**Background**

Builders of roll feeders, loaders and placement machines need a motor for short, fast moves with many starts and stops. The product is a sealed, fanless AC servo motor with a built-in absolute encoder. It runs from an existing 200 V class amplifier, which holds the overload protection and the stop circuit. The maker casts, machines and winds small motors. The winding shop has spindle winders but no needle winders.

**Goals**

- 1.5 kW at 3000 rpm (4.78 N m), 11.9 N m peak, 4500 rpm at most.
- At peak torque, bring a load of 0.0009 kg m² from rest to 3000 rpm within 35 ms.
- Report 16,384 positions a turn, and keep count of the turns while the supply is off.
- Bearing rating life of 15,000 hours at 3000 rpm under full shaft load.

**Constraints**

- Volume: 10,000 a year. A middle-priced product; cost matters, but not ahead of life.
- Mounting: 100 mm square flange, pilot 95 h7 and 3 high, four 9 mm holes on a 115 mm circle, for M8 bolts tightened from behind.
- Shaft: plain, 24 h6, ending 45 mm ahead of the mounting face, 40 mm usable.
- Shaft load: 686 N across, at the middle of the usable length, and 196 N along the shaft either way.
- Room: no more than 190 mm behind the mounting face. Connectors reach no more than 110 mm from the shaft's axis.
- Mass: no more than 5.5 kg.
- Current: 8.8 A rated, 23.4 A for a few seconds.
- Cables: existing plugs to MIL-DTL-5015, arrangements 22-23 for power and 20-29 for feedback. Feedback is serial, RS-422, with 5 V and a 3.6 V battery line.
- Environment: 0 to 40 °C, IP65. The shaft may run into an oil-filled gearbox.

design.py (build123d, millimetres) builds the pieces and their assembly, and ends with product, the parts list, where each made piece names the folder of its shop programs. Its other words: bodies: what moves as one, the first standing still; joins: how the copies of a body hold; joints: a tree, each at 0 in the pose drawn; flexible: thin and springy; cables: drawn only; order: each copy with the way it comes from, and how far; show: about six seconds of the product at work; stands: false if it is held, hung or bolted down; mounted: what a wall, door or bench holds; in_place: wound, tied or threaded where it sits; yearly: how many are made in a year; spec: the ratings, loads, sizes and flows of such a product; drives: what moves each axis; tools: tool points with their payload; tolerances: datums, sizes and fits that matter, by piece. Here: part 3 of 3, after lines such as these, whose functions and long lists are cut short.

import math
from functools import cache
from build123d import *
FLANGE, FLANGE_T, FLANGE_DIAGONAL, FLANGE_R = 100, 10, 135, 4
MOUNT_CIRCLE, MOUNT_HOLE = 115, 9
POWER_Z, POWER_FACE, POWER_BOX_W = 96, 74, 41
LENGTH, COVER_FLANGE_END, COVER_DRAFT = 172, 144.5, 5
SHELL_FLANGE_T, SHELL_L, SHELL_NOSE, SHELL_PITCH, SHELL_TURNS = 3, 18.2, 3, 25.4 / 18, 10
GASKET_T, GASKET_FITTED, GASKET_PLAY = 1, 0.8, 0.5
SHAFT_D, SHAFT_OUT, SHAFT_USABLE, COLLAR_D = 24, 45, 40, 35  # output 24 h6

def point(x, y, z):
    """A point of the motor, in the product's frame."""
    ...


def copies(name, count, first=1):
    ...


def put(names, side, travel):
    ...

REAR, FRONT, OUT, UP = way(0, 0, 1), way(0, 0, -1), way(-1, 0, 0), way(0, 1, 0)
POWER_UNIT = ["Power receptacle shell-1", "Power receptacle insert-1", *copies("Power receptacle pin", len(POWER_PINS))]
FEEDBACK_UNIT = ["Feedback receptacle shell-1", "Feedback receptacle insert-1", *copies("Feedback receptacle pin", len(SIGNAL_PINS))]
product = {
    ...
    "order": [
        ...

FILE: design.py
        # The press holds the rotor between its centres, one of them through the empty front bore, and the frame by its pilot, until the
        # front bearing is on: the magnets never touch the teeth
        put("@rotor unit", REAR, 175),
        put(copies("Bracket screw", 4), REAR, 30),
        put(["Front bearing inner ring-1", "Front bearing outer ring-1"], FRONT, 70),
        put("Wave washer-1", FRONT, 60),
        put("Cap O-ring-1", FRONT, 55),
        put("@sealed cap", FRONT, 55),
        put(copies("Cap screw", 4), FRONT, 20),
        put("Encoder base-1", REAR, 30),
        put(copies("Base screw", 3), REAR, 30),
        put("Infrared diode-1", REAR, 25),
        put("Collimating lens-1", REAR, 20),
        put("Encoder hub-1", REAR, 30),
        put("Hub nut-1", REAR, 15),
        put("Code disc-1", REAR, 20),  # its track is centred to 0.005 under a camera while the shaft turns in its own bearings
        put("Turn magnet-1", REAR, 20),
        put("@read head", REAR, 15),
        put(copies("Board screw", 3), REAR, 15),
        put("Harness plug-1", OUT, 10),
        put("Encoder cover-1", REAR, 45),
        put(copies("Cover screw", 4), REAR, 45),
        put("Feedback gasket-1", OUT, 10),
        put(FEEDBACK_UNIT, OUT, 20),
        put(copies("Receptacle screw", 4, 5), OUT, 30),
        put("Phase plug-1", OUT, 40),
        put("Earth terminal-1", OUT, 30),
        put("Earth screw-1", OUT, 35),
        put("Power gasket-1", OUT, 10),
        put(POWER_UNIT, OUT, 20),
        put(copies("Receptacle screw", 4), OUT, 30),
        # At the final test, direct current from U to V and W draws the rotor onto a pole; the encoder stores that count as its zero
        put("Rating label-1", UP, 10),
        put(["Approval label-1", "Warning label-1"], REAR, 10),
    ],
    "show": [*[{"move": {"shaft": 180 * k}, "seconds": 0.7} for k in (1, 2, 3)], {"move": {"shaft": -360}, "seconds": 1.4},
             {"move": {"shaft": 1440}, "seconds": 2.5, "steady": True}],
    "stands": False,
    "mounted": ["Frame-1"],
    "spec": {
        "size": [POWER_FACE + GASKET_FITTED + SHELL_FLANGE_T + SHELL_L + FLANGE / 2, LENGTH + SHAFT_OUT, FLANGE],
        "grams": 5000,
        "volts": 200,
        "watts": 1500,
        "ip": 65,
        "mates": [["Frame-1", f"PCD {MOUNT_CIRCLE}"]],
        "loads": [
            {"on": "Shaft-1", "newtons": 686, "way": [0, 0, -1], "at": point(0, 0, -SHAFT_OUT + SHAFT_USABLE / 2)},
            {"on": "Shaft-1", "newtons": 196, "way": REAR, "at": point(0, 0, -SHAFT_OUT)},
            {"joint": "shaft", "newton_metres": 11.9},
        ],
    },
}
